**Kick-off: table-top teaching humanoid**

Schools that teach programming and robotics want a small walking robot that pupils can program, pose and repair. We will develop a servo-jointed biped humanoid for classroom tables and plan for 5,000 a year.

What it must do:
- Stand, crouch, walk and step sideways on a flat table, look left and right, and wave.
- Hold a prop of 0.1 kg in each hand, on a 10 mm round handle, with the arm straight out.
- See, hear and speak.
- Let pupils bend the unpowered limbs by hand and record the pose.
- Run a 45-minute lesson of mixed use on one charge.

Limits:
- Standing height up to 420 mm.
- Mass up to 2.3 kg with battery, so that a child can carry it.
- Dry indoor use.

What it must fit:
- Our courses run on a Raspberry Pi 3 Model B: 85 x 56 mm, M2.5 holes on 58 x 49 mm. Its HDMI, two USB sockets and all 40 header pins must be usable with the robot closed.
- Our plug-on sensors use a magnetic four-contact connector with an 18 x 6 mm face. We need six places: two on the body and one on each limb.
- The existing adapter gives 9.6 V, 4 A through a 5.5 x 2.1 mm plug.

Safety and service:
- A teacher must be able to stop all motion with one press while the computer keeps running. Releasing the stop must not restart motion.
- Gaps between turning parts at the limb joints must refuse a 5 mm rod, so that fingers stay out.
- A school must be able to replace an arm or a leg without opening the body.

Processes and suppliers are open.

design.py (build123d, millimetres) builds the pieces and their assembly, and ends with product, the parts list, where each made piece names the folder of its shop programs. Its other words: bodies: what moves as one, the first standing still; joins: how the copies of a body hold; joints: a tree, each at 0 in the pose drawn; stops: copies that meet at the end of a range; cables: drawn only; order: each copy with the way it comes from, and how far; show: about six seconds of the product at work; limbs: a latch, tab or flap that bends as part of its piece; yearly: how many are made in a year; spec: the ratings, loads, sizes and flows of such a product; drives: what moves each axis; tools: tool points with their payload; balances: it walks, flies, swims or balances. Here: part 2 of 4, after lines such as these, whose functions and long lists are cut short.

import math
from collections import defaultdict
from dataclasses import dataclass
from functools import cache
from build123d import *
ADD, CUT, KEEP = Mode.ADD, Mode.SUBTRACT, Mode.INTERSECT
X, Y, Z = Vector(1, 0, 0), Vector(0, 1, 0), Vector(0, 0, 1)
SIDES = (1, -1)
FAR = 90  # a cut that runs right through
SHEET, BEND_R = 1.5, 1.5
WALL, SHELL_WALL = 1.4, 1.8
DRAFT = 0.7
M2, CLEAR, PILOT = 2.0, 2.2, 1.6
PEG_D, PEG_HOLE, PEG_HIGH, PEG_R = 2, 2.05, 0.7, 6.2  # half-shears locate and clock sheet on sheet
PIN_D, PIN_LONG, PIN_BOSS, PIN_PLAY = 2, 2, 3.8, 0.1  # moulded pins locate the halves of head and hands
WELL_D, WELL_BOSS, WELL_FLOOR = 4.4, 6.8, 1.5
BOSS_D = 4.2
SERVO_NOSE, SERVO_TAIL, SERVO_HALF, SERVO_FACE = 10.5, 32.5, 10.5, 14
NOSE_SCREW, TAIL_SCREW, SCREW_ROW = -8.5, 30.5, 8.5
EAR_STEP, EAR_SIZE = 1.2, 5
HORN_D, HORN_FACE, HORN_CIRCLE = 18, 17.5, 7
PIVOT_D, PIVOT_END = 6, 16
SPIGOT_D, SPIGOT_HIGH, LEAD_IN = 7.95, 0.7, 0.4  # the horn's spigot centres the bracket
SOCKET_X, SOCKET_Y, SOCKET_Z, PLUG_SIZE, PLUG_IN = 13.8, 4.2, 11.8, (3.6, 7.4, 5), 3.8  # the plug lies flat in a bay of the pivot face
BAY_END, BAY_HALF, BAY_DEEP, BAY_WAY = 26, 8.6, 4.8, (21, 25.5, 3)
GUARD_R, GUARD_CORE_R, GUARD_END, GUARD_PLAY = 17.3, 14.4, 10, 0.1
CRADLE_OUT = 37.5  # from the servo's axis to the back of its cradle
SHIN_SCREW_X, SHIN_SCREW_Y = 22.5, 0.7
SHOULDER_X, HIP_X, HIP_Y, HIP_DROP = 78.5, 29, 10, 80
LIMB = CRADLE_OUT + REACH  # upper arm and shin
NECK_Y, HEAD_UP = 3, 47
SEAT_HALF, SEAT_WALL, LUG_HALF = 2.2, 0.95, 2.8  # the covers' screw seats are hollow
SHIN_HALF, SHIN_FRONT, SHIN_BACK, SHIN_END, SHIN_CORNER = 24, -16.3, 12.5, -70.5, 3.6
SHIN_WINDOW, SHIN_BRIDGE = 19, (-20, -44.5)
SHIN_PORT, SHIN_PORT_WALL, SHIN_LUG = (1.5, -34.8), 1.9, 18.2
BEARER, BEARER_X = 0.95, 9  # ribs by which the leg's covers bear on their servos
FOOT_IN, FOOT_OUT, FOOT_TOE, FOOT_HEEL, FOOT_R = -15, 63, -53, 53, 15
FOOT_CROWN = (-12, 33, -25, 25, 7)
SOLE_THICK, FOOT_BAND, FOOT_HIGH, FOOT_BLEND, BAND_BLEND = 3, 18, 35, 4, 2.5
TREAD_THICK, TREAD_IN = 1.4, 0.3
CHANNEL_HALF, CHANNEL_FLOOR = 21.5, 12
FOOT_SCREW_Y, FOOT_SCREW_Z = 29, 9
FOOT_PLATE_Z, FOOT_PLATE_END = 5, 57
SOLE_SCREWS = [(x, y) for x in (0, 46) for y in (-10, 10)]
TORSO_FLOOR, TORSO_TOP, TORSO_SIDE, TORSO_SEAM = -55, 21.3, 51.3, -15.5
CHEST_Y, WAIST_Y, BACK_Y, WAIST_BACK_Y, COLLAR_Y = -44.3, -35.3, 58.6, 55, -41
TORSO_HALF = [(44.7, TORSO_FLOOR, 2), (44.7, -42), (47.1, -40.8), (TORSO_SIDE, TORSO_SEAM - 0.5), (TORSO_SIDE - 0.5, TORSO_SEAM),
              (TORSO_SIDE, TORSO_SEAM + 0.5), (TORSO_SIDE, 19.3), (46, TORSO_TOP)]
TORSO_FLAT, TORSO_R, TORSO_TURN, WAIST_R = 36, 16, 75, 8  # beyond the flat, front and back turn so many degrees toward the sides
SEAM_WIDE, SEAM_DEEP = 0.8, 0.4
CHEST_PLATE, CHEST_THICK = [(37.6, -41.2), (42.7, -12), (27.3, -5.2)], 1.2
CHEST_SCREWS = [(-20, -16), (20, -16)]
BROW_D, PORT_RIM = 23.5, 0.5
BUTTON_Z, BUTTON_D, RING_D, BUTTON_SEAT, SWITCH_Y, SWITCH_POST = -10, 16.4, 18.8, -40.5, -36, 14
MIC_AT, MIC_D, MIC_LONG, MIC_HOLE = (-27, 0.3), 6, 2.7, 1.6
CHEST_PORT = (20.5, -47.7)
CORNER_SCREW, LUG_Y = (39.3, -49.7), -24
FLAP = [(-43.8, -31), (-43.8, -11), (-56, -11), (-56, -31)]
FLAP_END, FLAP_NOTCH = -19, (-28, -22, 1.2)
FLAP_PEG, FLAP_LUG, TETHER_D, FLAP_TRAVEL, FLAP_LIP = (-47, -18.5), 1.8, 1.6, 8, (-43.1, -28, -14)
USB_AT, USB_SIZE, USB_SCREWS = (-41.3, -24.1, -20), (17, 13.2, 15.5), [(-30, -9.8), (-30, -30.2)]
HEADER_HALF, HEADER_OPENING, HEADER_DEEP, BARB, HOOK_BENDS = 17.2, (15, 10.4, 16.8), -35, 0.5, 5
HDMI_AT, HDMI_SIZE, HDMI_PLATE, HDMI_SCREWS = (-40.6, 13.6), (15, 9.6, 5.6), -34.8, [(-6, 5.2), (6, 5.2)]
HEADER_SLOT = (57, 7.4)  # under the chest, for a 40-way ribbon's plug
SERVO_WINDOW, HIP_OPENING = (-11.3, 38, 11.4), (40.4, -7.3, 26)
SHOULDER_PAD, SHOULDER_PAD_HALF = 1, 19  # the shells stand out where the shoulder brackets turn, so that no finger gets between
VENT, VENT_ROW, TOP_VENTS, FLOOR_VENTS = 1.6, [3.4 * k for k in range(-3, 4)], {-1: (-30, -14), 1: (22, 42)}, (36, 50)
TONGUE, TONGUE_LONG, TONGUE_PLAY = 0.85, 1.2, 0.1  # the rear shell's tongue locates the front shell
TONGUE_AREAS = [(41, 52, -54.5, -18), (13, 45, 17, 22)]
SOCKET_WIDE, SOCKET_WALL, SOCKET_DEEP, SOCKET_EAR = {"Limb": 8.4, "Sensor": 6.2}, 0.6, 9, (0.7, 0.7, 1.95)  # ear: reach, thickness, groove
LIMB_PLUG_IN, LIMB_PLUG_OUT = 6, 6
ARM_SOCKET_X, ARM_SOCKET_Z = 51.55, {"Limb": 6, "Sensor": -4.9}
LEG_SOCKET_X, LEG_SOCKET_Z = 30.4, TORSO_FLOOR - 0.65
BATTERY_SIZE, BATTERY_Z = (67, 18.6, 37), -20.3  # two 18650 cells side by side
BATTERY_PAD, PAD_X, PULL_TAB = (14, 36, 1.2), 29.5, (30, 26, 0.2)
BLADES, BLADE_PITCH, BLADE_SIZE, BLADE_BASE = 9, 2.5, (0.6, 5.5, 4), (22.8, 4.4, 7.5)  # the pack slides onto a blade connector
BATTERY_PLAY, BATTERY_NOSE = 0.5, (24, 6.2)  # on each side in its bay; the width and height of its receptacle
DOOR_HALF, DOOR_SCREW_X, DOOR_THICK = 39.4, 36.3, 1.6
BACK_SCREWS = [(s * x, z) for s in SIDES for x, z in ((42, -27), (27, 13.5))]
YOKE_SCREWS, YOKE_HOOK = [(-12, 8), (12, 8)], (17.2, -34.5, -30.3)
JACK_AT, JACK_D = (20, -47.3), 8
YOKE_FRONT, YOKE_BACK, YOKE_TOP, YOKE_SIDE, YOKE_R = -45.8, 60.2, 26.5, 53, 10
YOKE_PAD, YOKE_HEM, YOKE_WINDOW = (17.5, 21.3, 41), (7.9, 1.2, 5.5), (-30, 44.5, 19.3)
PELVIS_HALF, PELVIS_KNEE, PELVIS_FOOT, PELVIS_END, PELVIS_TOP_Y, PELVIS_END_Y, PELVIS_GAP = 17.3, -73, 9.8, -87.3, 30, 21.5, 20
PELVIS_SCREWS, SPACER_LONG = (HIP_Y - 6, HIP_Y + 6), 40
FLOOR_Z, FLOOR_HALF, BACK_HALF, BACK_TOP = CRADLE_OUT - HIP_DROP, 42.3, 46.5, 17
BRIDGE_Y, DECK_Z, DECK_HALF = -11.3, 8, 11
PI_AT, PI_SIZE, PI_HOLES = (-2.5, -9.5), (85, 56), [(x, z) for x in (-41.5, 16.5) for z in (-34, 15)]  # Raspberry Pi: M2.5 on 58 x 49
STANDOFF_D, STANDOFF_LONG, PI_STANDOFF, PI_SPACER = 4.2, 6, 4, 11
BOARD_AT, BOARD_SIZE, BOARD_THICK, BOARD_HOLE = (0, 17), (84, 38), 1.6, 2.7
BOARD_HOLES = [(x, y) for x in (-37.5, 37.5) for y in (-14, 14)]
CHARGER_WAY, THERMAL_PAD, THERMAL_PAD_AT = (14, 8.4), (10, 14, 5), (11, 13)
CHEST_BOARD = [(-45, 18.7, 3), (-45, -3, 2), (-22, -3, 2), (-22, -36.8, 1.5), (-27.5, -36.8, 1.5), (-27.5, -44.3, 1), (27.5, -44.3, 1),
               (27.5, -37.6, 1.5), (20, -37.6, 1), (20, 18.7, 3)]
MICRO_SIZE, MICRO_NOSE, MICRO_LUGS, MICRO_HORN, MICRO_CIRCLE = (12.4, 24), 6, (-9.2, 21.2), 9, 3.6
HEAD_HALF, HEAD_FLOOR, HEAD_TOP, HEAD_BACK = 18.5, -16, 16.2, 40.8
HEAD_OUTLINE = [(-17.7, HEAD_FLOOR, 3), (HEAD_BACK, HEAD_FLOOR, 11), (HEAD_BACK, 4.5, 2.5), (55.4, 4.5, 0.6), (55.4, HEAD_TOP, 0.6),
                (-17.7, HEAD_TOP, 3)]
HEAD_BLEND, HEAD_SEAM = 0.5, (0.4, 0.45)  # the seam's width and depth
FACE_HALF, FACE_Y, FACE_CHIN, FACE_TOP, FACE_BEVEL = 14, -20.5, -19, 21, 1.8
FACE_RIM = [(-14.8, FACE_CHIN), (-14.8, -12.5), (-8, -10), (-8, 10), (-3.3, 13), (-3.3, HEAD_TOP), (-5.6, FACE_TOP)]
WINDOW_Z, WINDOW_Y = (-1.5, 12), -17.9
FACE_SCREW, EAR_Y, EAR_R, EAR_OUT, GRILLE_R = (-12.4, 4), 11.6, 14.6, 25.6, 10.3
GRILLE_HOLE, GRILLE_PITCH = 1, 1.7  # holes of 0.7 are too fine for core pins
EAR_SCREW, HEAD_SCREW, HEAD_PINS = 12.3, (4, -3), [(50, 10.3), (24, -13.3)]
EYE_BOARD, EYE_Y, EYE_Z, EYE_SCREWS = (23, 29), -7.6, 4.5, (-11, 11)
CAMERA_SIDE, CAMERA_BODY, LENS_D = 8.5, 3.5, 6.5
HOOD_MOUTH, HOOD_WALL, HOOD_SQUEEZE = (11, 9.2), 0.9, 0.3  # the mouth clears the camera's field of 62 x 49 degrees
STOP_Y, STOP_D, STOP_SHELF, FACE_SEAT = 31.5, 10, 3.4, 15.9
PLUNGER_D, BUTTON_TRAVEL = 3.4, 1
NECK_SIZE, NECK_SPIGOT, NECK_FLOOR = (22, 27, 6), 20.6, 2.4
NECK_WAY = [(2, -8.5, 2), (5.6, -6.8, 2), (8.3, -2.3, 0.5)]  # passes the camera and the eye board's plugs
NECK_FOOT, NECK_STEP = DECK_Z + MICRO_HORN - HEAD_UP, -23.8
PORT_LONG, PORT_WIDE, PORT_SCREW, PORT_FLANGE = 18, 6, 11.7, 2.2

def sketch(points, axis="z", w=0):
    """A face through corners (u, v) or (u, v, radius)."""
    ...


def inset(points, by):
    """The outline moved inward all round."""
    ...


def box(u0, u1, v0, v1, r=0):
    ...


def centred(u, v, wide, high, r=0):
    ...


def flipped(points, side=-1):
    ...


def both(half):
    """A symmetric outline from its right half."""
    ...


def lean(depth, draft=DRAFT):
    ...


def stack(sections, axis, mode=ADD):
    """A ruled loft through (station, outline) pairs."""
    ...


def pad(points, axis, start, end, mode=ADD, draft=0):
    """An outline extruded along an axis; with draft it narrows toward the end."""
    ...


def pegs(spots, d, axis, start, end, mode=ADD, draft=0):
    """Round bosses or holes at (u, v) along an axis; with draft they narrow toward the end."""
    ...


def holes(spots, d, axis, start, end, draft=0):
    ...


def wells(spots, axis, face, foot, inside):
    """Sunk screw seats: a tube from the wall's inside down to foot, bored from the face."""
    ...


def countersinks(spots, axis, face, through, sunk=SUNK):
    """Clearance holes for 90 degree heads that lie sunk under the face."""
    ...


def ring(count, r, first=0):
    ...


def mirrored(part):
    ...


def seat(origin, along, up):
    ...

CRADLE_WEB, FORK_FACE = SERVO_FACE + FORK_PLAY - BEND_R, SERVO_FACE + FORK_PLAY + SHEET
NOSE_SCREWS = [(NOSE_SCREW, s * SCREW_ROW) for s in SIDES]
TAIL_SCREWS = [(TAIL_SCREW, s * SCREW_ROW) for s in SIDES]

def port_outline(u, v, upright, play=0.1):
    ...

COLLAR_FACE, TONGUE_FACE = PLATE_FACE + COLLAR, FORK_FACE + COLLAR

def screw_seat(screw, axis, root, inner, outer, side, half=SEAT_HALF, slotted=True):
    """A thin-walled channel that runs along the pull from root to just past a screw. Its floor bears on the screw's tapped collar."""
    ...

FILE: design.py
SHIN_SIDE = [(SHIN_BACK, 0, 1), (SHIN_BACK, SHIN_END, 1.5), (SHIN_FRONT + SHIN_CORNER, SHIN_END + 0.35, 1.5),
             (SHIN_FRONT + SHIN_CORNER, SHIN_BRIDGE[1], 1), (-20, SHIN_BRIDGE[1] + 0.1), (-20, -0.45)]
SHIN_NOTCH = both([(SHIN_WINDOW, SHIN_BRIDGE[0], 2), (SHIN_WINDOW, 5)])
SHIN_SCREW = (SHIN_SCREW_Y, SHIN_SCREW_X - LIMB)
SHIN_PORT_ROOM = [(SHIN_LUG + 0.06, SHIN_PORT[0] - 4), (SHIN_HALF, SHIN_PORT[0] - 4), (SHIN_HALF, 6), (SHIN_LUG - 0.04, 6)]
SHIN_PORT_SCREWS = [(SHIN_PORT[0], SHIN_PORT[1] + s * PORT_SCREW) for s in SIDES]


def shin_body(wall=0):
    side = SHIN_HALF + lean(SHIN_BACK)
    plan = both([(SHIN_HALF - SHIN_CORNER, SHIN_FRONT, 3), (SHIN_HALF - lean(SHIN_FRONT + SHIN_CORNER), SHIN_FRONT + SHIN_CORNER, 3),
                 (side, SHIN_BACK + wall)])
    with BuildPart() as p:
        pad(inset(plan, wall), "z", 0, SHIN_END)
    return p.part


@cache
def make_left_shin_cover():
    """Two side plates and the bridge between them; the outer one carries a sensor port, and behind it a lug for the cradle."""
    top, end = SHIN_BRIDGE
    with BuildPart() as ribs:
        add(screw_seat(SHIN_SCREW, "y", SHIN_FRONT, TONGUE_FACE, SHIN_HALF, -1))
        add(screw_seat(SHIN_SCREW, "y", SHIN_FRONT, TONGUE_FACE, SHIN_HALF, 1, LUG_HALF, False))
        for s in SIDES:
            pad(box(s * BEARER_X - BEARER / 2, s * BEARER_X + BEARER / 2, top - 8, end + 2), "y", -SERVO_HALF, SHIN_FRONT, draft=-DRAFT)
        pad(SHIN_PORT_ROOM, "z", top, end, CUT)
        # pads that stiffen the plates round the port and the screws
        rows = ((SHIN_FRONT, SHIN_PORT_WALL + lean(SHIN_FRONT), 0), (SHIN_BACK - 1.6, SHIN_PORT_WALL - lean(SHIN_BACK - 1.6), 0.35))
        for s in SIDES:
            stack([(w, flipped(box(SHIN_HALF - thick, SHIN_HALF + 1, -62 + draw, -17 - draw), s)) for w, thick, draw in rows], "y")
        add(shin_body(WALL / 2), mode=KEEP)
    with BuildPart() as p:
        add(shin_body())
        add(shin_body(WALL), mode=CUT)
        pad(SHIN_SIDE, "x", -FAR, FAR, KEEP)
        pad(SHIN_NOTCH, "y", -20, 0, CUT)
        add(ribs.part)
        countersinks([SHIN_SCREW], "x", -SHIN_HALF, -SHIN_HALF + SHIN_PORT_WALL + 0.1)
        countersinks(SHIN_PORT_SCREWS, "x", SHIN_HALF, SHIN_HALF - 3)
        pad(port_outline(*SHIN_PORT, True), "x", SHIN_LUG + 1, FAR, CUT)
        holes([SHIN_SCREW], CLEAR, "x", SHIN_LUG, SERVO_FACE)
    return p.part


def make_right_shin_cover():
    return mirrored(make_left_shin_cover())


FOOT_PLAN = box(FOOT_IN, FOOT_OUT, FOOT_TOE, FOOT_HEEL, FOOT_R)
FOOT_SCREWS = [(s * FOOT_SCREW_Y, FOOT_SCREW_Z) for s in SIDES]
FOOT_WALL = 1.8


def foot_body(wall=0):
    with BuildPart() as p:
        stack([(SOLE_THICK, inset(FOOT_PLAN, wall)), (FOOT_BAND - wall / 2, inset(FOOT_PLAN, wall + 0.25)),
               (FOOT_HIGH - wall, inset(box(*FOOT_CROWN), wall * 0.6))], "z")
        fillet(p.faces().sort_by(Axis.Z)[-1].edges(), FOOT_BLEND - wall)
        if not wall:
            fillet(p.edges().filter_by(lambda edge: all(abs(end.Z - FOOT_BAND) < 0.01 for end in edge.vertices())), BAND_BLEND)
    return p.part


def make_foot_shell():
    """Sloped toe and heel, with a channel across for the ankle roll servo. Turned round, it is the right foot's, and so is the sole."""
    with BuildPart() as p:
        add(foot_body())
        add(foot_body(FOOT_WALL), mode=CUT)
        pad(both([(CHANNEL_HALF - 0.2, CHANNEL_FLOOR, 1), (CHANNEL_HALF + 0.2, FOOT_HIGH + 5)]), "x", -FAR, FAR, CUT)
        countersinks(FOOT_SCREWS, "x", FOOT_OUT, FOOT_OUT - 3)
        countersinks(FOOT_SCREWS, "x", FOOT_IN, FOOT_IN + 3)
    return p.part


LUG_FACES = ((FOOT_IN + FOOT_WALL + 0.15, 1), (FOOT_OUT - FOOT_WALL - 0.15, -1))


def make_sole():
    """Carries the foot bracket, and four lugs for the shell's screws."""
    with BuildPart() as p:
        pad(FOOT_PLAN, "z", SOLE_THICK, TREAD_THICK, draft=1)
        pad(inset(FOOT_PLAN, TREAD_IN), "z", TREAD_THICK, 0, draft=1)
        lip = inset(FOOT_PLAN, FOOT_WALL + 0.15)  # locates the shell
        pad(lip, "z", SOLE_THICK, SOLE_THICK + 1.5)
        pad(inset(lip, 1.2), "z", SOLE_THICK + 1.5, SOLE_THICK - 0.4, CUT)
        for face, way in LUG_FACES:
            for y, z in FOOT_SCREWS:
                pad(centred(face + way * 3, y, 6, 4.4), "z", SOLE_THICK - 1, z + 2.2, draft=DRAFT)
            holes(FOOT_SCREWS, PILOT, "x", face, face + way * 6)
        wells(SOLE_SCREWS, "z", 0, FOOT_PLATE_Z, SOLE_THICK - 1)
    return p.part


# ---------------------------------------------------------------- moulded pieces of the torso

TORSO_PROFILE = [(WAIST_Y, -62), (WAIST_BACK_Y, -62), (WAIST_BACK_Y, -42), (BACK_Y, -40.5), (BACK_Y, 15, 4), (49, 27), (-32, 27), (COLLAR_Y, 17, 6),
                 (COLLAR_Y, 7.6), (CHEST_Y, 6.1), (CHEST_Y, -22, 60), (WAIST_Y, -41.5)]


@cache
def bulge(wall=0):
    """The torso's front and back faces, which round off toward its corners."""
    profile, radius = inset(TORSO_PROFILE, wall), TORSO_R - wall
    turns = [math.radians(TORSO_TURN * k / 4) for k in range(5)]
    rows = [(TORSO_FLAT + radius * math.sin(a), [(y - math.copysign(radius * (1 - math.cos(a)), y), z, r) for y, z, r in profile]) for a in turns]
    with BuildPart() as p:
        pad(profile, "x", -TORSO_FLAT, TORSO_FLAT)
        for s in SIDES:
            loft([sketch(points, "x", s * x) for x, points in rows])
    return p.part


def seam(way):
    """The side's groove runs on round the corners: in front up to the chest plate's corner, behind to the battery door."""
    line = [(TORSO_SIDE + 1, TORSO_SEAM), (TORSO_SIDE - 1.8, TORSO_SEAM), CHEST_PLATE[1] if way < 0 else (DOOR_HALF, TORSO_SEAM)]
    band = [(x, z + SEAM_WIDE / 2) for x, z in line] + [(x, z - SEAM_WIDE / 2) for x, z in line[::-1]]
    with BuildPart() as p:
        for s in SIDES:
            pad(flipped(band, s), "y", way * 20, way * 61)
        add(bulge(SEAM_DEEP), mode=CUT)
    return p.part


@cache
def torso_body(way, wall=0):
    """The front (way -1) or rear half of the torso, or with wall its room."""
    half = TORSO_HALF[:3] + [(TORSO_SIDE, TORSO_SEAM)] + TORSO_HALF[6:] if wall else TORSO_HALF
    side, step = TORSO_HALF[1]
    waist = inset(box(-side, side, WAIST_Y - 0.3, WAIST_BACK_Y + 0.3, WAIST_R), wall)
    with BuildPart() as p:
        pad(inset(both(half), wall), "y", 0, way * 61, draft=DRAFT)
        add(bulge(wall), mode=KEEP)
        stack([(TORSO_FLOOR - 1, inset(waist, -0.05)), (step + wall / 2, inset(waist, -0.05)), (step + wall / 2 + 4, inset(waist, -12)),
               (TORSO_TOP + 1, inset(waist, -12))], "z", KEEP)
        if not wall:
            add(seam(way), mode=CUT)
    return p.part


CORNER_SCREWS = [(s * CORNER_SCREW[0], CORNER_SCREW[1]) for s in SIDES]
CHEST_PORT_SCREWS = [(s * CHEST_PORT[0] + t * PORT_SCREW, CHEST_PORT[1]) for s in SIDES for t in SIDES]
CHEST_OPENINGS = [port_outline(s * CHEST_PORT[0], CHEST_PORT[1], False) for s in SIDES]
SWITCH_POSTS = [(s * SWITCH_POST, BUTTON_Z) for s in SIDES]
HEADER_WAY = box(-HEADER_OPENING[0], *HEADER_OPENING, 0.8)
HOOK_SLOT = box(YOKE_HOOK[0] - 0.1, YOKE_HOOK[0] + 2.6, TORSO_TOP - SHELL_WALL - 2.6, TORSO_TOP + 1)
SOCKET_EDGE = PLUG_SIZE[0] / 2 + 2 * SOCKET_WALL  # from a socket's pins to its keyed side
BACK_WALL_Y = CRADLE_OUT + SHEET
ARM_SOCKET_Y = BACK_WALL_Y + SOCKET_EDGE - SOCKET_WALL
# A leg's two sockets lie one before the other, and the hip servo's cradle shuts them in
LEG_SOCKET_Y = {kind: HIP_Y - FORK_FACE + SOCKET_EDGE - row * (2 * SOCKET_EDGE - SOCKET_WALL) for kind, row in (("Sensor", 2), ("Limb", 1))}
PI_Y, PI_THICK = BRIDGE_Y - PI_STANDOFF, 1.4
CHEST_BOARD_Y = PI_Y - PI_THICK - PI_SPACER
HEADER_PORT = centred(0, CHEST_BOARD_Y + 2.54, *HEADER_SLOT, 1)
CHEST_BOSS_END, MIC_SEAT = -38.5, CHEST_Y + 1.2


def torso_openings(way):
    """Where the shoulder servos, the hip servos and the neck pass between the two shells."""
    (front, back, half), (wide, first, last) = SERVO_WINDOW, HIP_OPENING
    end = back if way > 0 else front
    for s in SIDES:
        pad([(0, -half - lean(end)), (end, -half), (end, half), (0, half + lean(end))], "x", s * 48, s * 60, CUT)
    end = last if way > 0 else first
    pad(both([(wide + lean(end), 0), (wide, end)]), "z", TORSO_FLOOR - 1, TORSO_FLOOR + 4, CUT)
    r = NECK_SPIGOT / 2 + 0.4
    pad(both([(r + 0.1, -NECK_Y), (r, NECK_Y + r, r - 0.1)]) if way > 0 else both([(r + 0.1, 4), (r, NECK_Y - r, r - 0.1)]), "z", TORSO_TOP - 4,
        TORSO_TOP + 1, CUT)


def shoulder_pads(way):
    """The sides step outward round the shoulder servos, with an even wall."""
    out, half = TORSO_SIDE + SHOULDER_PAD, SHOULDER_PAD_HALF
    room = half - 2.5
    for s in SIDES:
        pad(flipped([(TORSO_SIDE - 1, -half), (out, 2 - half), (out, half - 2), (TORSO_SIDE - 1, half)], s), "y", 0, way * (half - 1), draft=DRAFT)
        pad(flipped(box(TORSO_SIDE - 3, out - SHELL_WALL, -room, room), s), "y", 0, way * room, CUT, DRAFT)


def vents(first, last, x=0):
    return [box(x + at - VENT / 2, x + at + VENT / 2, first, last, 0.7) for at in VENT_ROW]


FLOOR_SLOTS = [slot for s in SIDES for slot in vents(*FLOOR_VENTS, s * 11.9)]


def tongue(play=0):
    """The inner half of the wall, carried on past the parting; with play, its rebate."""
    room = both(TORSO_HALF[:3] + [(TORSO_SIDE, TORSO_SEAM)] + TORSO_HALF[6:])
    with BuildPart() as areas:
        for area in TONGUE_AREAS:
            for s in SIDES:
                pad(flipped(inset(box(*area), -play), s), "y", 0, -3)
    with BuildPart() as p:
        pad(inset(room, SHELL_WALL - TONGUE - play), "y", 0, -TONGUE_LONG - play, draft=2)
        pad(inset(room, SHELL_WALL + 5 * play), "y", 0, -3, CUT)
        add(areas.part, mode=KEEP)
    return p.part


def socket_notch(kind, at, first, last):
    """A socket slides into it from the parting; the chassis shuts it in."""
    half = SOCKET_WIDE[kind] / 2 + SOCKET_WALL + 0.05
    return box(first, last, at - half, at + half)


def make_front_shell():
    """The chest: seats for button, microphone, ports and sockets, vents, and the openings to the computer."""
    with BuildPart() as inner:
        pegs(CORNER_SCREWS, WELL_BOSS + 0.3, "y", WAIST_Y, LUG_Y, draft=DRAFT)
        pegs([(0, BUTTON_Z)], RING_D + 3.5, "y", CHEST_Y, BUTTON_SEAT, draft=DRAFT)
        pegs(SWITCH_POSTS, BOSS_D + 0.2, "y", CHEST_Y, SWITCH_Y, draft=DRAFT)
        pegs(CHEST_SCREWS, 7.2, "y", CHEST_Y, CHEST_BOSS_END + 1.3, draft=DRAFT)
        pegs(USB_SCREWS, BOSS_D + 0.5, "y", CHEST_Y, USB_AT[1], draft=DRAFT)
        pegs(HDMI_SCREWS, BOSS_D + 0.2, "y", CHEST_Y, HDMI_PLATE, draft=DRAFT)
        pad(inset(HEADER_WAY, -1.3), "y", COLLAR_Y, HEADER_DEEP, draft=DRAFT)
        pegs([MIC_AT], MIC_D + 2.5, "y", CHEST_Y, MIC_SEAT + MIC_LONG, draft=DRAFT)
        add(torso_body(-1, SHELL_WALL / 2), mode=KEEP)
    with BuildPart() as brow:  # rises round the light ring, above the chest plate
        pegs([(0, BUTTON_Z)], BROW_D, "y", CHEST_Y, CHEST_Y - CHEST_THICK, draft=45)
        holes([(0, BUTTON_Z)], RING_D + 0.2, "y", CHEST_Y, CHEST_Y - CHEST_THICK, -DRAFT)
        pad(box(-BROW_D, BROW_D, CHEST_PLATE[-1][1] + 0.1, TORSO_TOP), "y", -FAR, 0, KEEP)
    with BuildPart() as p:
        add(torso_body(-1))
        add(torso_body(-1, SHELL_WALL), mode=CUT)
        add([inner.part, brow.part])
        shoulder_pads(-1)
        torso_openings(-1)
        add(tongue(TONGUE_PLAY), mode=CUT)
        for slot in vents(*TOP_VENTS[-1]):
            pad(slot, "z", TORSO_TOP - SHELL_WALL - 0.6, TORSO_TOP, CUT)
        pad(HEADER_PORT, "z", TORSO_FLOOR, TORSO_FLOOR + 3, CUT)
        holes(HDMI_SCREWS, PILOT, "y", HDMI_PLATE, HDMI_PLATE - 5.5)
        holes(CORNER_SCREWS, WELL_D + 0.3, "y", WAIST_Y, LUG_Y - WELL_FLOOR, DRAFT)
        holes(CORNER_SCREWS, CLEAR, "y", WAIST_Y, LUG_Y)
        holes([(0, BUTTON_Z)], RING_D + 0.2, "y", BUTTON_SEAT, CHEST_Y - 1, DRAFT)
        holes(SWITCH_POSTS, PILOT, "y", SWITCH_Y, SWITCH_Y - 5.5)
        holes(USB_SCREWS, PILOT, "y", USB_AT[1], USB_AT[1] - 7)
        holes(CHEST_SCREWS, BOSS_D + 0.5, "y", CHEST_Y - 1, CHEST_BOSS_END, DRAFT)
        holes(CHEST_SCREWS, CLEAR, "y", CHEST_Y, CHEST_BOSS_END + 2)
        holes([MIC_AT], MIC_D + 0.1, "y", MIC_SEAT, MIC_SEAT + MIC_LONG)
        holes([MIC_AT], MIC_HOLE, "y", CHEST_Y - 1, MIC_SEAT)
        for s in SIDES:
            pad(flipped(HOOK_SLOT, s), "y", YOKE_HOOK[2] + 0.5, -42, CUT, -0.55)
            for kind, middle in LEG_SOCKET_Y.items():
                notch = [(x, y) for y, x, _ in socket_notch(kind, s * LEG_SOCKET_X, middle - SOCKET_EDGE, 0)]
                pad(notch, "z", TORSO_FLOOR - 1, TORSO_FLOOR + 4, CUT)
        for opening in CHEST_OPENINGS:
            stack([(WAIST_Y, inset(opening, -PORT_RIM)), (WAIST_Y + PORT_RIM, opening), (WAIST_Y + 3, opening)], "y", CUT)
        countersinks(CHEST_PORT_SCREWS, "y", WAIST_Y, WAIST_Y + 3)
        pad(FLAP, "y", FLAP_END, -50, CUT, -DRAFT)
        pad(HEADER_WAY, "y", HEADER_DEEP, COLLAR_Y - 1, CUT, DRAFT)  # for the HDMI socket
        pad(centred(FLAP_PEG[0] - 0.4, FLAP_PEG[1], 4.8, 4.2, 1.5), "y", FLAP_END, FLAP_END + FLAP_LUG)  # holds the flap's tether
        holes([FLAP_PEG], TETHER_D + 0.1, "y", FLAP_END, FLAP_END + FLAP_LUG)
    return p.part


DOOR_SCREWS = [(s * DOOR_SCREW_X, BATTERY_Z) for s in SIDES]
BAY = centred(0, BATTERY_Z, BATTERY_SIZE[0] + 2 * BATTERY_PLAY, BATTERY_SIZE[2] + 2 * BATTERY_PLAY, 0.4)


def make_rear_shell():
    """The back, with the battery's bay, vents and the charging socket."""
    with BuildPart() as inner:
        pegs(BACK_SCREWS, WELL_BOSS + 0.5, "y", BACK_Y, BACK_WALL_Y, draft=DRAFT)
        pegs(DOOR_SCREWS + YOKE_SCREWS, BOSS_D + 0.2, "y", BACK_Y, BACK_Y - 6.5, draft=DRAFT)
        pad(inset(BAY, -1.6), "y", BACK_Y, BACK_Y - 13, draft=DRAFT)  # the battery's bay
        add(torso_body(1, SHELL_WALL / 2), mode=KEEP)
    with BuildPart() as p:
        add(torso_body(1))
        add(torso_body(1, SHELL_WALL), mode=CUT)
        add(inner.part)
        shoulder_pads(1)
        torso_openings(1)
        add(tongue())
        for s in SIDES:
            for kind, z in ARM_SOCKET_Z.items():
                pad(socket_notch(kind, z, SERVO_WINDOW[1] - 1, ARM_SOCKET_Y + SOCKET_EDGE), "x", s * 48, s * 60, CUT)
        for slot in vents(*TOP_VENTS[1]):
            pad(slot, "z", TORSO_TOP - SHELL_WALL - 0.6, TORSO_TOP, CUT)
        for slot in FLOOR_SLOTS:
            pad(slot, "z", TORSO_FLOOR, TORSO_FLOOR + 3, CUT)
        pad(BAY, "y", BACK_Y - 13, BACK_Y + 1, CUT, -DRAFT)
        holes(BACK_SCREWS, WELL_D + 0.5, "y", BACK_Y, BACK_WALL_Y + WELL_FLOOR, DRAFT)
        holes(BACK_SCREWS, CLEAR, "y", BACK_Y, BACK_WALL_Y)
        holes(DOOR_SCREWS + YOKE_SCREWS, PILOT, "y", BACK_Y, BACK_Y - 5.5)
        holes([JACK_AT], JACK_D + 0.2, "y", WAIST_BACK_Y + 1, WAIST_BACK_Y - 3)
    return p.part


def make_battery_door():
    """Shuts the battery's bay."""
    with BuildPart() as p:
        pad(centred(0, BATTERY_Z, 2 * DOOR_HALF, BATTERY_SIZE[2] + 3.4, 3), "y", BACK_Y, BACK_Y + DOOR_THICK, draft=3)
        pad(centred(0, BATTERY_Z - 13, 28, 6, 2.9), "y", BACK_Y + DOOR_THICK - 0.4, BACK_Y + 2, CUT)
        countersinks(DOOR_SCREWS, "y", BACK_Y + DOOR_THICK, BACK_Y)
    return p.part


def make_chest_plate():
    """The silver shield round the power button."""
    with BuildPart() as p:
        add(bulge(-CHEST_THICK))
        pad(both([(x, z, 0.8) for x, z in CHEST_PLATE]), "y", -60, -20, KEEP)
        add(bulge(), mode=CUT)
        holes([(0, BUTTON_Z)], RING_D + 0.2, "y", -60, -20)
        pegs(CHEST_SCREWS, BOSS_D, "y", CHEST_Y - 0.4, CHEST_BOSS_END, draft=DRAFT)
        holes(CHEST_SCREWS, PILOT, "y", CHEST_BOSS_END, CHEST_BOSS_END - 5.3)
    return p.part


NAIL_NOTCH = box(FLAP_END - FLAP_NOTCH[2], FLAP_END, *FLAP_NOTCH[:2])


def make_port_flap():
    """A soft lid over the two USB sockets. A lip behind the shell's edge and a bead behind the lug keep it shut; a nail in its notch
    draws it forward, and it then hangs aside on its tether."""
    (edge, low, high), behind = FLAP_LIP, FLAP_END + FLAP_LUG
    with BuildPart() as lip:
        add(bulge(SHELL_WALL + 0.05))
        pad(box(FLAP[0][0] - 1.6, edge, low, high), "y", -50, FLAP_END, KEEP)
        pad(box(FLAP[0][0] - 1.5, FLAP[0][0] - 0.1, low + 0.1, high - 0.1), "y", -50, FLAP_END)
        add(bulge(SHELL_WALL / 2), mode=KEEP)
        add(bulge(SHELL_WALL + 1), mode=CUT)
    with BuildPart() as root:  # the rib that carries the tether
        pad(centred(FLAP_PEG[0] - 0.7, FLAP_PEG[1], 4.4, 3), "y", CHEST_Y, FLAP_END, draft=DRAFT)
        add(torso_body(-1, SHELL_WALL / 2), mode=KEEP)
    with BuildPart() as p:
        add(torso_body(-1))
        pad(FLAP, "y", FLAP_END, -50, KEEP, -DRAFT)
        add(torso_body(-1, SHELL_WALL), mode=CUT)
        add(lip.part)
        pad(NAIL_NOTCH, "x", -60, -40, CUT)
        add(root.part)
        pegs([FLAP_PEG], TETHER_D, "y", FLAP_END, behind + FLAP_TRAVEL)
        pegs([FLAP_PEG], TETHER_D + 0.4, "y", behind, behind + 0.5, draft=20)
        pegs([FLAP_PEG], TETHER_D + 0.9, "y", behind + FLAP_TRAVEL, behind + FLAP_TRAVEL + 1.6, draft=22)
    return p.part


def make_header_cover():
    """The glossy lid over the HDMI socket; two hooks with 45 degree ramps hold it, and let go to a fingernail."""
    x, y, z = HEADER_OPENING[0] - 0.1, HEADER_DEEP - 0.1, HEADER_OPENING[1] + 0.9
    hook = [(x - 1.25, COLLAR_Y - 0.5), (x, COLLAR_Y - 0.5), (x, y), (x + BARB, y + BARB), (x + BARB, y + 0.9), (x - 0.15, y + 2.2),
            (x - 1.15, y + 2.2)]
    with BuildPart() as p:
        add(bulge(-1.2))
        pad(box(-HEADER_HALF, HEADER_HALF, 9, TORSO_TOP + 1.2), "y", -50, -34, KEEP)
        add(bulge(), mode=CUT)
        for s in SIDES:
            pad(flipped(hook, s), "z", z, z + 3.5)
    return p.part


def make_light_ring():
    """Guides the power button and spreads the light of its lamps."""
    front = CHEST_Y - CHEST_THICK - 0.7
    with BuildPart() as p:
        pegs([(0, 0)], RING_D + 2.6, "y", BUTTON_SEAT + 1, BUTTON_SEAT)
        pegs([(0, 0)], RING_D, "y", BUTTON_SEAT, front, draft=DRAFT)
        holes([(0, 0)], BUTTON_D + 0.4, "y", BUTTON_SEAT + 1, front, DRAFT)
    return p.part


BUTTON_FRONT = CHEST_Y - CHEST_THICK - 1
BUTTON_INSIDE = BUTTON_FRONT + 1.3


def plunger_seat(axis, root, end):
    """A collar that grips a switch's plunger."""
    pegs([(0, 0)], PLUNGER_D + 2, axis, root, end)
    holes([(0, 0)], PLUNGER_D - 0.08, axis, root, end)

def make_power_button():
    with BuildPart() as p:
        pegs([(0, 0)], BUTTON_D, "y", BUTTON_SEAT + 1, BUTTON_FRONT, draft=DRAFT)
        fillet(p.edges().filter_by(GeomType.CIRCLE).sort_by(Axis.Y)[0], 0.7)
        pegs([(0, 0)], BUTTON_D + 2, "y", BUTTON_SEAT + 2, BUTTON_SEAT + 1)
        holes([(0, 0)], BUTTON_D - 2.4, "y", BUTTON_SEAT + 2, BUTTON_INSIDE, DRAFT)
        plunger_seat("y", BUTTON_INSIDE, BUTTON_INSIDE + 2.5)
    return p.part


HOOK_Z = TORSO_TOP - SHELL_WALL - 0.5


@cache
def yoke_body(wall=0):
    """The shoulder cover's outer body, or with wall its room."""
    inner, crown, corner = YOKE_PAD

    def profile(front, back, top, r):
        return inset([(YOKE_FRONT + front, -wall), (YOKE_BACK - back, -wall), (YOKE_BACK - back - 0.3, YOKE_TOP - top, r),
                      (YOKE_FRONT + front + 0.3, YOKE_TOP - top, r)], wall)

    rows = [(inner + wall * 0.4, profile(3, 0, 3.7, YOKE_R - 3)), (crown + wall * 0.4, profile(0, 0, 0, YOKE_R)),
            (corner - wall * 0.2, profile(0, 0, 0, YOKE_R)), (YOKE_SIDE, profile(6.5, 6.5, 4.8, YOKE_R - 5))]
    with BuildPart() as p:
        stack([(-x, points) for x, points in rows[::-1]] + rows, "x")
        pad(both([(YOKE_SIDE - wall, -1), (YOKE_SIDE - wall - 0.35, 28)]), "y", -FAR, FAR, KEEP)
    return p.part


def make_shoulder_cover():
    """Two pads over the shoulders, joined behind the neck. It is screwed at the back; in front a hook on each pad catches under the chest's top."""
    x, z = YOKE_HOOK[0], HOOK_Z
    hook = [(x + 0.05, z + 3.6), (x, z), (x - 0.1 - BARB, z), (x - 0.1 - BARB, z - 0.4), (x + 0.1, z - 1.3), (x + 1.3, z - 1.3), (x + 1.4, z + 3.6)]
    (inner, _, corner), (at_neck, at_corner, at_side), (first, last, top) = YOKE_PAD, YOKE_HEM, YOKE_WINDOW
    with BuildPart() as p:
        add(yoke_body())
        add(yoke_body(1.3), mode=CUT)
        pad(both([(YOKE_SIDE + 1, -1), (YOKE_SIDE + 1, at_side), (corner, at_corner)]), "y", -FAR, FAR, CUT)
        pad(both([(corner, -1), (corner, at_corner), (inner, at_neck)]), "y", -FAR, 0, CUT)
        pad([(first - 0.3, -1), (last + 0.3, -1), (last, top, 4), (first, top, 4)], "x", -FAR, FAR, CUT)
        pad(both([(inner + 0.2, -FAR), (inner + 0.2, NECK_Y + 13, 12)]), "z", 0, 30, CUT, 0.6)
        for s in SIDES:
            pad(flipped(hook, s), "y", *YOKE_HOOK[1:])
        for slot in vents(*TOP_VENTS[1]):
            pad(slot, "z", TORSO_TOP, YOKE_TOP, CUT)
        pegs(YOKE_SCREWS, 6, "y", BACK_Y, BACK_Y + 0.6)
        countersinks(YOKE_SCREWS, "y", YOKE_BACK, BACK_Y)
    return p.part


PELVIS_TOP = TORSO_FLOOR - 0.1
PELVIS_WINDOW, PELVIS_LINTEL = box(PELVIS_FOOT + 0.6, 30, HIP_Y - PELVIS_GAP, HIP_Y + PELVIS_GAP), GUARD_END + 0.6 - HIP_DROP
PELVIS_SEAT = FLOOR_Z - SPACER_LONG


def pelvis_body(wall=0):
    with BuildPart() as p:
        pad(inset(both([(PELVIS_FOOT, PELVIS_END, 1.5), (PELVIS_HALF - 0.3, PELVIS_KNEE, 3), (PELVIS_HALF, PELVIS_TOP + wall)]), wall), "y",
            -FAR, FAR)
        side = both([(PELVIS_END_Y, PELVIS_END - 1), (PELVIS_TOP_Y - 1, -70, 50), (PELVIS_TOP_Y, PELVIS_TOP + 2)])
        pad([(HIP_Y + y, z, r) for y, z, r in inset(side, wall)], "x", -FAR, FAR, KEEP)
    return p.part


def make_pelvis_cover():
    """Hangs between the hip roll servos on two spacers."""
    with BuildPart() as p:
        add(pelvis_body())
        add(pelvis_body(WALL), mode=CUT)
        for s in SIDES:  # the hip roll servos' guards reach in through both sides
            pad(flipped(PELVIS_WINDOW, s), "z", PELVIS_LINTEL, PELVIS_END - 1, CUT, -DRAFT)
        wells([(0, y) for y in PELVIS_SCREWS], "z", PELVIS_END, PELVIS_SEAT, PELVIS_END + WALL / 2)
    return p.part


# ---------------------------------------------------------------- moulded pieces of the head

NECK_FLANGE = (HEAD_FLOOR + WALL + 0.3, HEAD_FLOOR + WALL + 1.5)
NECK_PLAN = centred(0, NECK_Y, *NECK_SIZE)
NECK_SCREWS = [(s * MICRO_CIRCLE, NECK_Y) for s in SIDES]
EAR_SCREWS = [(s * EAR_SCREW, 0) for s in SIDES]


def head_body(wall=0):
    with BuildPart() as p:
        pad(inset(HEAD_OUTLINE, wall), "x", 0, HEAD_HALF - wall, draft=DRAFT)
        if not wall:
            fillet(p.faces().sort_by(Axis.X)[-1].edges(), HEAD_BLEND)
        pad([(-1, -30), (20, -30), (20, 51.9), (15.5, 56.4 - wall), (-1, 56.4 - wall)], "z", -FAR, FAR, KEEP)
    return p.part


@cache
def head_half():
    with BuildPart() as p:
        add(head_body())
        add(head_body(WALL), mode=CUT)
        (low, _), (high, _) = FACE_RIM[-2:]
        pad([(low + 0.1, HEAD_TOP - 0.6), (low + 1.6, HEAD_TOP - 0.6), (high + 1.7, FACE_TOP - 0.5), (high + 0.35, FACE_TOP - 0.5),
             (low + 0.1, HEAD_TOP)], "x", 0, FACE_HALF - 1, draft=DRAFT)
        pad([(-25, -25), (FACE_RIM[0][0] + 0.1, -25), (FACE_RIM[0][0] + 0.1, 0), (low + 0.1, 0), (low + 0.1, HEAD_TOP), (-25, HEAD_TOP + 0.1)], "x",
            0, FACE_HALF + 0.15, CUT, DRAFT)
        pad(centred(HEAD_OUTLINE[0][0], 0, 2 * HEAD_SEAM[1], HEAD_SEAM[0]), "x", FACE_HALF, HEAD_HALF, CUT)
        pad(inset(NECK_PLAN, -0.1), "z", HEAD_FLOOR - 1, NECK_FLANGE[0], CUT)
        pad(box(-4, 12, NECK_FLANGE[1], NECK_FLANGE[1] + 1.2), "x", HEAD_HALF - 1, 10.2, draft=DRAFT)  # holds the neck's flange down
        pegs(HEAD_PINS, PIN_BOSS + 0.3, "x", HEAD_HALF - 1, 0, draft=0.5)
        countersinks([HEAD_SCREW], "y", HEAD_BACK, HEAD_BACK - 2)
        holes([(0, STOP_Y)], STOP_D + 0.4, "z", HEAD_TOP - 2, HEAD_TOP + 1)
        pegs([FACE_SCREW], WELL_BOSS, "x", HEAD_HALF - 1, FACE_HALF)
        holes([FACE_SCREW], WELL_D + 0.2, "x", HEAD_HALF, FACE_SEAT)
        holes([FACE_SCREW], CLEAR, "x", HEAD_HALF, FACE_HALF)
        holes([(EAR_Y, 0)], 8, "x", HEAD_HALF, HEAD_HALF - 2)
        holes([(EAR_Y + y, z) for y, z in EAR_SCREWS], CLEAR, "x", HEAD_HALF, HEAD_HALF - WALL)
    return p.part


def make_left_head_shell():
    with BuildPart() as p:
        add(head_half())
        pegs(HEAD_PINS, PIN_D, "x", 0, -PIN_LONG, draft=3)
    return p.part


def make_right_head_shell():
    with BuildPart() as p:
        add(mirrored(head_half()))
        holes(HEAD_PINS, PIN_D + PIN_PLAY, "x", 0, -PIN_LONG - 3)
    return p.part


def face_body(wall=0):
    front, flat = box(-FACE_HALF, FACE_HALF, FACE_CHIN, FACE_TOP, 2.5), FACE_HALF - FACE_BEVEL + wall * 0.4
    with BuildPart() as p:
        stack([(FACE_RIM[4][0], inset(front, wall - 0.12)), (FACE_Y + FACE_BEVEL + wall * 0.4, inset(front, wall + 0.1)),
               (FACE_Y + wall, inset(box(-flat, flat, FACE_CHIN + 0.4, FACE_TOP - 0.4, 2.5), wall))], "y")
    return p.part


EYE_POSTS = [(0, EYE_Z + z) for z in EYE_SCREWS]


def make_face_frame():
    """Stands between the head's halves and carries the eye board."""
    y, z = FACE_SCREW
    with BuildPart() as p:
        add(face_body())
        add(face_body(WALL), mode=CUT)
        pad([(FACE_RIM[0][0], FACE_CHIN - 1), *FACE_RIM[1:-1], (FACE_RIM[-1][0] - 0.5, FACE_TOP + 1), (5, FACE_TOP + 1), (5, FACE_CHIN - 1)], "x",
            -FAR, FAR, CUT)
        for s in SIDES:
            pad([(WINDOW_Y, z - 2.2), (y + 2.2, z - 2.05, 2), (y + 2.2, z + 2.05, 2), (WINDOW_Y, z + 2.2)], "x", s * (FACE_HALF - 0.7),
                s * (FACE_HALF - 4.4))
        holes([FACE_SCREW], PILOT, "x", -FAR, FAR)
        pad(box(-FAR, FAR, *WINDOW_Z), "y", FACE_Y - 1, WINDOW_Y, CUT)
        pegs(EYE_POSTS, BOSS_D + 0.2, "y", FACE_Y + WALL / 2, EYE_Y, draft=DRAFT)
        holes(EYE_POSTS, PILOT, "y", EYE_Y, EYE_Y - 5.5)
    return p.part


def make_window():
    """Tinted; the camera and the eye lamps look through it."""
    with BuildPart() as p:
        add(face_body())
        add(face_body(WALL), mode=CUT)
        pad(box(-FAR, FAR, WINDOW_Z[0] + 0.05, WINDOW_Z[1] - 0.05), "y", FACE_Y - 1, WINDOW_Y, KEEP)
    return p.part


HOOD_END = EYE_Y - FACE_Y - WALL + HOOD_SQUEEZE


def make_lens_hood():
    """A soft black funnel from the camera's body to the window, so that no light of the eye lamps reaches the lens."""
    grip, throat, mouth = centred(0, 0, CAMERA_SIDE, CAMERA_SIDE, 0.2), centred(0, 0, LENS_D + 0.5, LENS_D + 0.5, 2), centred(0, 0, *HOOD_MOUTH, 1)
    with BuildPart() as p:
        stack([(1, inset(grip, -HOOD_WALL)), (HOOD_END, inset(mouth, -HOOD_WALL))], "z")
        pad(inset(grip, 0.05), "z", 0, CAMERA_BODY, CUT)
        stack([(CAMERA_BODY, throat), (HOOD_END, mouth)], "z", CUT)
    return p.part


EAR_HIGH = EAR_OUT - HEAD_HALF
GRILLE_IN = EAR_HIGH - 1.9


def make_ear():
    """Ring and grille, screwed on from inside the head; the speaker sits behind the grille."""
    span = range(-6, 7)
    grille = [(i * GRILLE_PITCH, j * GRILLE_PITCH) for i in span for j in span if math.hypot(i, j) * GRILLE_PITCH < GRILLE_R - 1.2]
    section = [(EAR_R, 0), (EAR_R - 0.1, EAR_HIGH - 2.4), (EAR_R - 2.3, EAR_HIGH), (GRILLE_R + 0.5, EAR_HIGH), (GRILLE_R, EAR_HIGH - 0.8),
               (0, EAR_HIGH - 0.8),
               (0, GRILLE_IN), (EAR_R - 2.6, GRILLE_IN), (EAR_R - 1.5, EAR_HIGH - 3.1), (EAR_R - 1.4, 0)]
    with BuildPart() as p:
        revolve(sketch(section, "y"), Axis.Z)
        holes(grille, GRILLE_HOLE, "z", 0, EAR_HIGH)
        pegs(EAR_SCREWS, BOSS_D, "z", GRILLE_IN + 0.3, 0, draft=DRAFT)
        revolve(sketch([(0, 0), *section[:3], (0, EAR_HIGH)], "y"), Axis.Z, mode=KEEP)
        holes(EAR_SCREWS, PILOT, "z", 0, GRILLE_IN - 0.1)
    return p.part


def neck_body(wall=0):
    with BuildPart() as p:
        pad(inset(NECK_PLAN, wall), "z", NECK_FLANGE[1], NECK_STEP + wall, draft=DRAFT)
        pegs([(0, NECK_Y)], NECK_SPIGOT - 2 * wall, "z", NECK_STEP + wall, NECK_FOOT + wall * NECK_FLOOR / WALL, draft=DRAFT)
    return p.part


def make_neck():
    """Sits on the head servo's horn; the head's halves close round its flange."""
    with BuildPart() as p:
        add(neck_body())
        pad(inset(NECK_PLAN, -1.3), "z", *NECK_FLANGE)
        add(neck_body(WALL), mode=CUT)
        holes(NECK_SCREWS, CLEAR, "z", NECK_FOOT, NECK_STEP)
        pad(both([(x, NECK_Y + y, r) for x, y, r in NECK_WAY]), "z", NECK_FOOT, NECK_STEP, CUT)
    return p.part


STOP_UNDER, STOP_INSIDE = HEAD_TOP - WALL - 1.05, HEAD_TOP - 0.8


def make_stop_button():
    with BuildPart() as p:
        pegs([(0, 0)], STOP_D + 2.4, "z", STOP_UNDER, STOP_UNDER + 1)
        pegs([(0, 0)], STOP_D, "z", STOP_UNDER + 1, HEAD_TOP + 0.5)
        fillet(p.edges().filter_by(GeomType.CIRCLE).sort_by(Axis.Z)[-1], 0.5)
        holes([(0, 0)], STOP_D - 2.6, "z", STOP_UNDER, STOP_INSIDE)
        plunger_seat("z", STOP_INSIDE, STOP_UNDER + 0.1)
    return p.part


# ---------------------------------------------------------------- circuit boards

EYE_THICK = 1.0


def make_controller_board():
    with BuildPart() as p:
        pad(centred(0, 0, *BOARD_SIZE, 2), "z", 0, BOARD_THICK)
        holes(BOARD_HOLES, BOARD_HOLE, "z", 0, BOARD_THICK)
    return p.part


def make_chest_board():
    """Plugs onto the computer's header, brings all 40 pins out under the chest, and takes the front shell's leads."""
    with BuildPart() as p:
        pad(CHEST_BOARD, "z", 0, BOARD_THICK)
        holes(PI_HOLES[1:], BOARD_HOLE, "z", 0, BOARD_THICK)
    return p.part


def make_eye_board():
    with BuildPart() as p:
        pad(centred(0, 0, *EYE_BOARD, 2), "z", 0, EYE_THICK)
        holes([(0, y) for y in EYE_SCREWS], CLEAR, "z", 0, EYE_THICK)
    return p.part


# ---------------------------------------------------------------- bought pieces

SERVO_THREAD = 7
HORN_BACK = SERVO_FACE + 0.4


def servo_socket(side):
    return seat((SOCKET_X, side * SOCKET_Y, -SOCKET_Z), Z, -X)


def make_servo_case():
    """Brushed motor, four spur stages, position sensor and driver board lie inside."""
    half, (first, last, deep) = PEG_HOLE / 2, BAY_WAY
    groove = [(TAIL_SCREW - half, -half, 1), (SERVO_TAIL - 0.8, -half), (SERVO_TAIL, -half - 0.6), (SERVO_TAIL, half + 0.6), (SERVO_TAIL - 0.8, half),
              (TAIL_SCREW - half, half, 1)]
    with BuildPart() as p:
        pad(box(-SERVO_NOSE, SERVO_TAIL, -SERVO_HALF, SERVO_HALF, 0.8), "z", -SERVO_FACE, SERVO_FACE)
        chamfer([edge for face in p.faces().filter_by(Axis.Z) for edge in face.edges()], LEAD_IN)
        for s in SIDES:
            for t in SIDES:
                pad(box(-SERVO_NOSE, EAR_SIZE - SERVO_NOSE, t * (SERVO_HALF - EAR_SIZE), t * SERVO_HALF), "z", s * (SERVO_FACE - EAR_STEP),
                    s * SERVO_FACE, CUT)
            pad(groove, "z", s * SERVO_FACE, s * (SERVO_FACE - PEG_HIGH - 0.1), CUT)
            holes(NOSE_SCREWS + TAIL_SCREWS, M2, "z", s * SERVO_FACE, s * (SERVO_FACE - SERVO_THREAD))
            extrude(sketch(plug_outline(0, 0)).moved(servo_socket(s)), amount=PLUG_IN, dir=-X, mode=CUT)
        pad(box(SOCKET_X, BAY_END, -BAY_HALF, BAY_HALF), "z", -SERVO_FACE, BAY_DEEP - SERVO_FACE, CUT)
        pad(box(first, last, -SERVO_HALF, SERVO_HALF), "z", -SERVO_FACE, deep - SERVO_FACE, CUT)
        pad(box(SOCKET_X, BAY_END, -4, 4, 1), "z", SERVO_FACE, SERVO_FACE - 0.5, CUT)
        pegs([(0, 0)], PIVOT_D, "z", -SERVO_FACE, -PIVOT_END)
        holes([(0, 0)], M2, "z", -PIVOT_END, 5 - PIVOT_END)
        holes([(0, 0)], 6.06, "z", SERVO_FACE, SERVO_FACE - 8)
    return p.part


def make_servo_horn():
    """Output shaft with its horn, spigot and centre screw."""
    top = HORN_FACE + SPIGOT_HIGH
    with BuildPart() as p:
        pegs([(0, 0)], HORN_D, "z", HORN_BACK, HORN_FACE)
        chamfer(p.edges().filter_by(GeomType.CIRCLE).sort_by(Axis.Z)[-1], LEAD_IN)
        pegs([(0, 0)], SPIGOT_D, "z", HORN_FACE, top)
        chamfer(p.edges().filter_by(GeomType.CIRCLE).sort_by(Axis.Z)[-1], 0.3)
        pegs([(0, 0)], 6, "z", SERVO_FACE - 7.95, HORN_BACK)
        holes(ring(4, HORN_CIRCLE), M2, "z", HORN_BACK, HORN_FACE)
        holes(ring(4, PEG_R, 45), PEG_HOLE, "z", HORN_FACE - 1, HORN_FACE)
        holes([(0, 0)], 5.6, "z", top - 1.6, top)
        pegs([(0, 0)], 4.8, "z", top - 1.6, top - 0.2)
    return p.part


def plug_outline(x, y, wide=PLUG_SIZE[1]):
    """A housing with a key on one side."""
    deep = PLUG_SIZE[0]
    return [(x - deep / 2, y - wide / 2), (x + deep / 2, y - wide / 2), (x + deep / 2, y - 1), (x + deep / 2 + 0.6, y - 1),
            (x + deep / 2 + 0.6, y + 1), (x + deep / 2, y + 1),
            (x + deep / 2, y + wide / 2), (x - deep / 2, y + wide / 2)]


def make_bus_plug():
    with BuildPart() as p:
        pad(inset(plug_outline(0, 0), -0.015), "z", PLUG_IN - PLUG_SIZE[2], PLUG_IN)
    return p.part


def make_plug(kind):
    """It stands out of its socket by a grip."""
    outline = plug_outline(0, 0, SOCKET_WIDE[kind])
    with BuildPart() as p:
        pad(inset(outline, -0.015), "z", -LIMB_PLUG_OUT, LIMB_PLUG_IN)
        pad(centred(0, 0, PLUG_SIZE[0], SOCKET_WIDE[kind] + 1.2), "z", -LIMB_PLUG_OUT, 1.2 - LIMB_PLUG_OUT)
    return p.part


def make_socket(kind):
    """Two pairs of ears take the shell's wall between them."""
    half, (reach, thick, groove) = SOCKET_WIDE[kind] / 2 + SOCKET_WALL, SOCKET_EAR
    with BuildPart() as p:
        pad(box(SOCKET_WALL - SOCKET_EDGE, SOCKET_EDGE, -half, half), "z", 0, SOCKET_DEEP)
        for first, last in ((0, thick), (thick + groove, 3 * thick + groove)):
            pad(box(SOCKET_WALL - SOCKET_EDGE, SOCKET_EDGE, -half - reach, half + reach), "z", first, last)
        pad(plug_outline(0, 0, SOCKET_WIDE[kind]), "z", 0, LIMB_PLUG_IN, CUT)
    return p.part


def make_head_servo_case():
    wide, long = MICRO_SIZE
    with BuildPart() as p:
        pad(box(-wide / 2, wide / 2, -MICRO_NOSE, long - MICRO_NOSE, 1), "z", -20, 5)
        pad(box(-wide / 2, wide / 2, MICRO_LUGS[0] - 2.3, MICRO_LUGS[1] + 2.3, 1), "z", 0, 1.5)
        holes([(0, y) for y in MICRO_LUGS], CLEAR, "z", 0, 1.5)
        holes([(0, 0)], 4.86, "z", -2, 5)
    return p.part


def make_head_servo_horn():
    with BuildPart() as p:
        pegs([(0, 0)], 10.6, "z", 5.4, MICRO_HORN)
        pegs([(0, 0)], 4.8, "z", -1.95, 5.4)
        holes([(s * MICRO_CIRCLE, 0) for s in SIDES], M2, "z", 5.4, MICRO_HORN)
    return p.part


PORT_FACE = 1.6


def make_sensor_port():
    """Four contacts at 2 mm pitch between two magnets; its flange lies behind the wall at z = 0."""
    with BuildPart() as p:
        pad(centred(0, 0, 2 * PORT_SCREW + 4.6, PORT_WIDE + 1.4, 2), "z", -PORT_FLANGE, 0)
        pad(port_outline(0, 0, False, 0), "z", 0, PORT_FACE)
        holes([(s * PORT_SCREW, 0) for s in SIDES], M2, "z", -PORT_FLANGE, 0)
        holes([(s * 6, 0) for s in SIDES], 3.6, "z", PORT_FACE - 0.2, PORT_FACE)
        pad(centred(0, 0, 7.6, 1.6), "z", PORT_FACE - 0.8, PORT_FACE, CUT)
    return p.part


def make_port_contacts():
    with BuildPart() as p:
        pad(centred(0, 0, 7.6, 0.5), "z", PORT_FACE - 0.8, PORT_FACE - 0.6)
        pegs([(x, 0) for x in (-3, -1, 1, 3)], 1.4, "z", PORT_FACE - 0.8, PORT_FACE - 0.1)
    return p.part


PI_PARTS = {"header": (32.5, 52.5, 51, 5, 2.4), "processor": (27, 31, 14, 14, 1.2), "display": (4, 28, 4, 22, 5.4), "power": (10.6, 2, 7.5, 5.5, 2.8),
            "HDMI": (32, 4.5, 15, 11, 6), "camera": (45, 11.5, 4, 22, 5.4), "sound": (53.5, 5, 7, 15, 6)}


PI_LEFT, PI_LOW, PI_FACE = PI_AT[0] - PI_SIZE[0] / 2, PI_AT[1] - PI_SIZE[1] / 2, PI_Y - PI_THICK
USB_MOUTH, USB_STACKS, USB_ROWS = PI_LEFT + PI_SIZE[0] + 2, (29, 47), (3.6, 12.1)
# Angled plugs: the shell's width, height and depth in its socket; the head's width, height, and where it starts and ends outside
ANGLED = {"USB": ((12, 4.5, 8.9), (14, 8, 2.9, 6.4)), "HDMI": ((13.9, 4.45, 7), (16, 5.2, 1.5, 6.5)), "sound": ((3.5, 3.5, 14), (5.2, 5.2, 0, 6))}


def under_computer(part):
    """The mouth of a socket at the computer's lower edge."""
    along, up, _, deep, tall = PI_PARTS[part]
    return seat((PI_LEFT + along, PI_FACE - tall / 2, PI_LOW + up - deep / 2), X, Z)


def usb_mouth(stack, row):
    return seat((USB_MOUTH, PI_FACE - row, PI_LOW + stack), Z, -X)


def plug_shell(kind):
    wide, high, _ = ANGLED[kind][0]
    return centred(0, 0, wide, high, high / 2 - 0.01 if kind == "sound" else 0.4)


def make_computer():
    """Raspberry Pi 3 B, facing forward: header on top, Ethernet and USB toward the robot's left."""
    mouths = [("USB", usb_mouth(stack, row)) for stack in USB_STACKS for row in USB_ROWS] + [(k, under_computer(k)) for k in ("HDMI", "sound")]
    with BuildPart() as p:
        pad(centred(*PI_AT, *PI_SIZE, 3), "y", PI_Y, PI_FACE)
        holes(PI_HOLES, 2.75, "y", PI_Y, PI_FACE)
        for at, wide, deep, tall in ((10.25, 16, 21, 13.5), *[(stack, 13.2, 17, 15.5) for stack in USB_STACKS]):
            pad(box(USB_MOUTH - deep, USB_MOUTH, PI_LOW + at - wide / 2, PI_LOW + at + wide / 2), "y", PI_FACE, PI_FACE - tall)
        pad(centred(PI_FACE - 7, PI_LOW + 10.25, 9, 12), "x", USB_MOUTH - 12, USB_MOUTH, CUT)
        for along, up, wide, deep, tall in PI_PARTS.values():
            pad(centred(PI_LEFT + along, PI_LOW + up, wide, deep), "y", PI_FACE, PI_FACE - tall)
        for kind, place in mouths:
            extrude(sketch(plug_shell(kind)).moved(place), amount=ANGLED[kind][0][2], dir=Plane(place).z_dir, mode=CUT)
    return p.part


def make_angled_plug(kind):
    (_, _, deep), (wide, high, start, end) = ANGLED[kind]
    with BuildPart() as p:
        pad(inset(plug_shell(kind), -0.015), "z", -start, deep)
        pad(centred(0, 0, wide, high, 1), "z", -start, -end)
    return p.part


def make_heat_sink():
    side = PI_PARTS["processor"][2]
    with BuildPart() as p:
        pad(centred(0, 0, side, side), "z", 0, 4)
        for k in range(-2, 3):
            pad(centred(2.6 * k, 0, 1.6, side), "z", 1, 4, CUT)
    return p.part


def make_thermal_pad():
    """Takes the heat of converter and charger into the chassis; the board squeezes it by a tenth."""
    with BuildPart() as p:
        pad(centred(0, 0, *THERMAL_PAD[:2]), "z", 0, THERMAL_PAD[2])
    return p.part


def make_hdmi_socket():
    """An HDMI A socket on a carrier, with a flat lead to the computer."""
    (y, z), (wide, deep, high) = HDMI_AT, HDMI_SIZE
    with BuildPart() as p:
        pad(centred(0, z, wide, high, 0.6), "y", y, y + deep)
        pad(box(-9.5, 9.5, HDMI_SCREWS[0][1] - 2.7, z + high / 2, 1), "y", HDMI_PLATE, HDMI_PLATE + 1.2)
        holes(HDMI_SCREWS, CLEAR, "y", HDMI_PLATE, HDMI_PLATE + 1.2)
        pad(centred(0, z, 14, 4.55, 0.4), "y", y, y + 7, CUT)
    return p.part


def make_usb_sockets():
    """Two USB A sockets on a carrier, with flat leads to the computer."""
    (x, y, z), (long, deep, high) = USB_AT, USB_SIZE
    with BuildPart() as p:
        pad(box(x, x + long, z - high / 2, z + high / 2), "y", y, y - deep)
        pad(box(x + 6.8, x + long, USB_SCREWS[1][1] - 3, USB_SCREWS[0][1] + 3, 2), "y", y, y + 1.2)
        holes(USB_SCREWS, CLEAR, "y", y, y + 1.2)
        for s in SIDES:
            pad(centred(y - deep / 2, z + s * 4.25, 12.5, 5.1), "x", x, x + 9, CUT)
    return p.part


BATTERY_Y = BACK_Y - PULL_TAB[2] - BATTERY_SIZE[1]


BLADE_ROW = [(k - (BLADES - 1) / 2) * BLADE_PITCH for k in range(BLADES)]
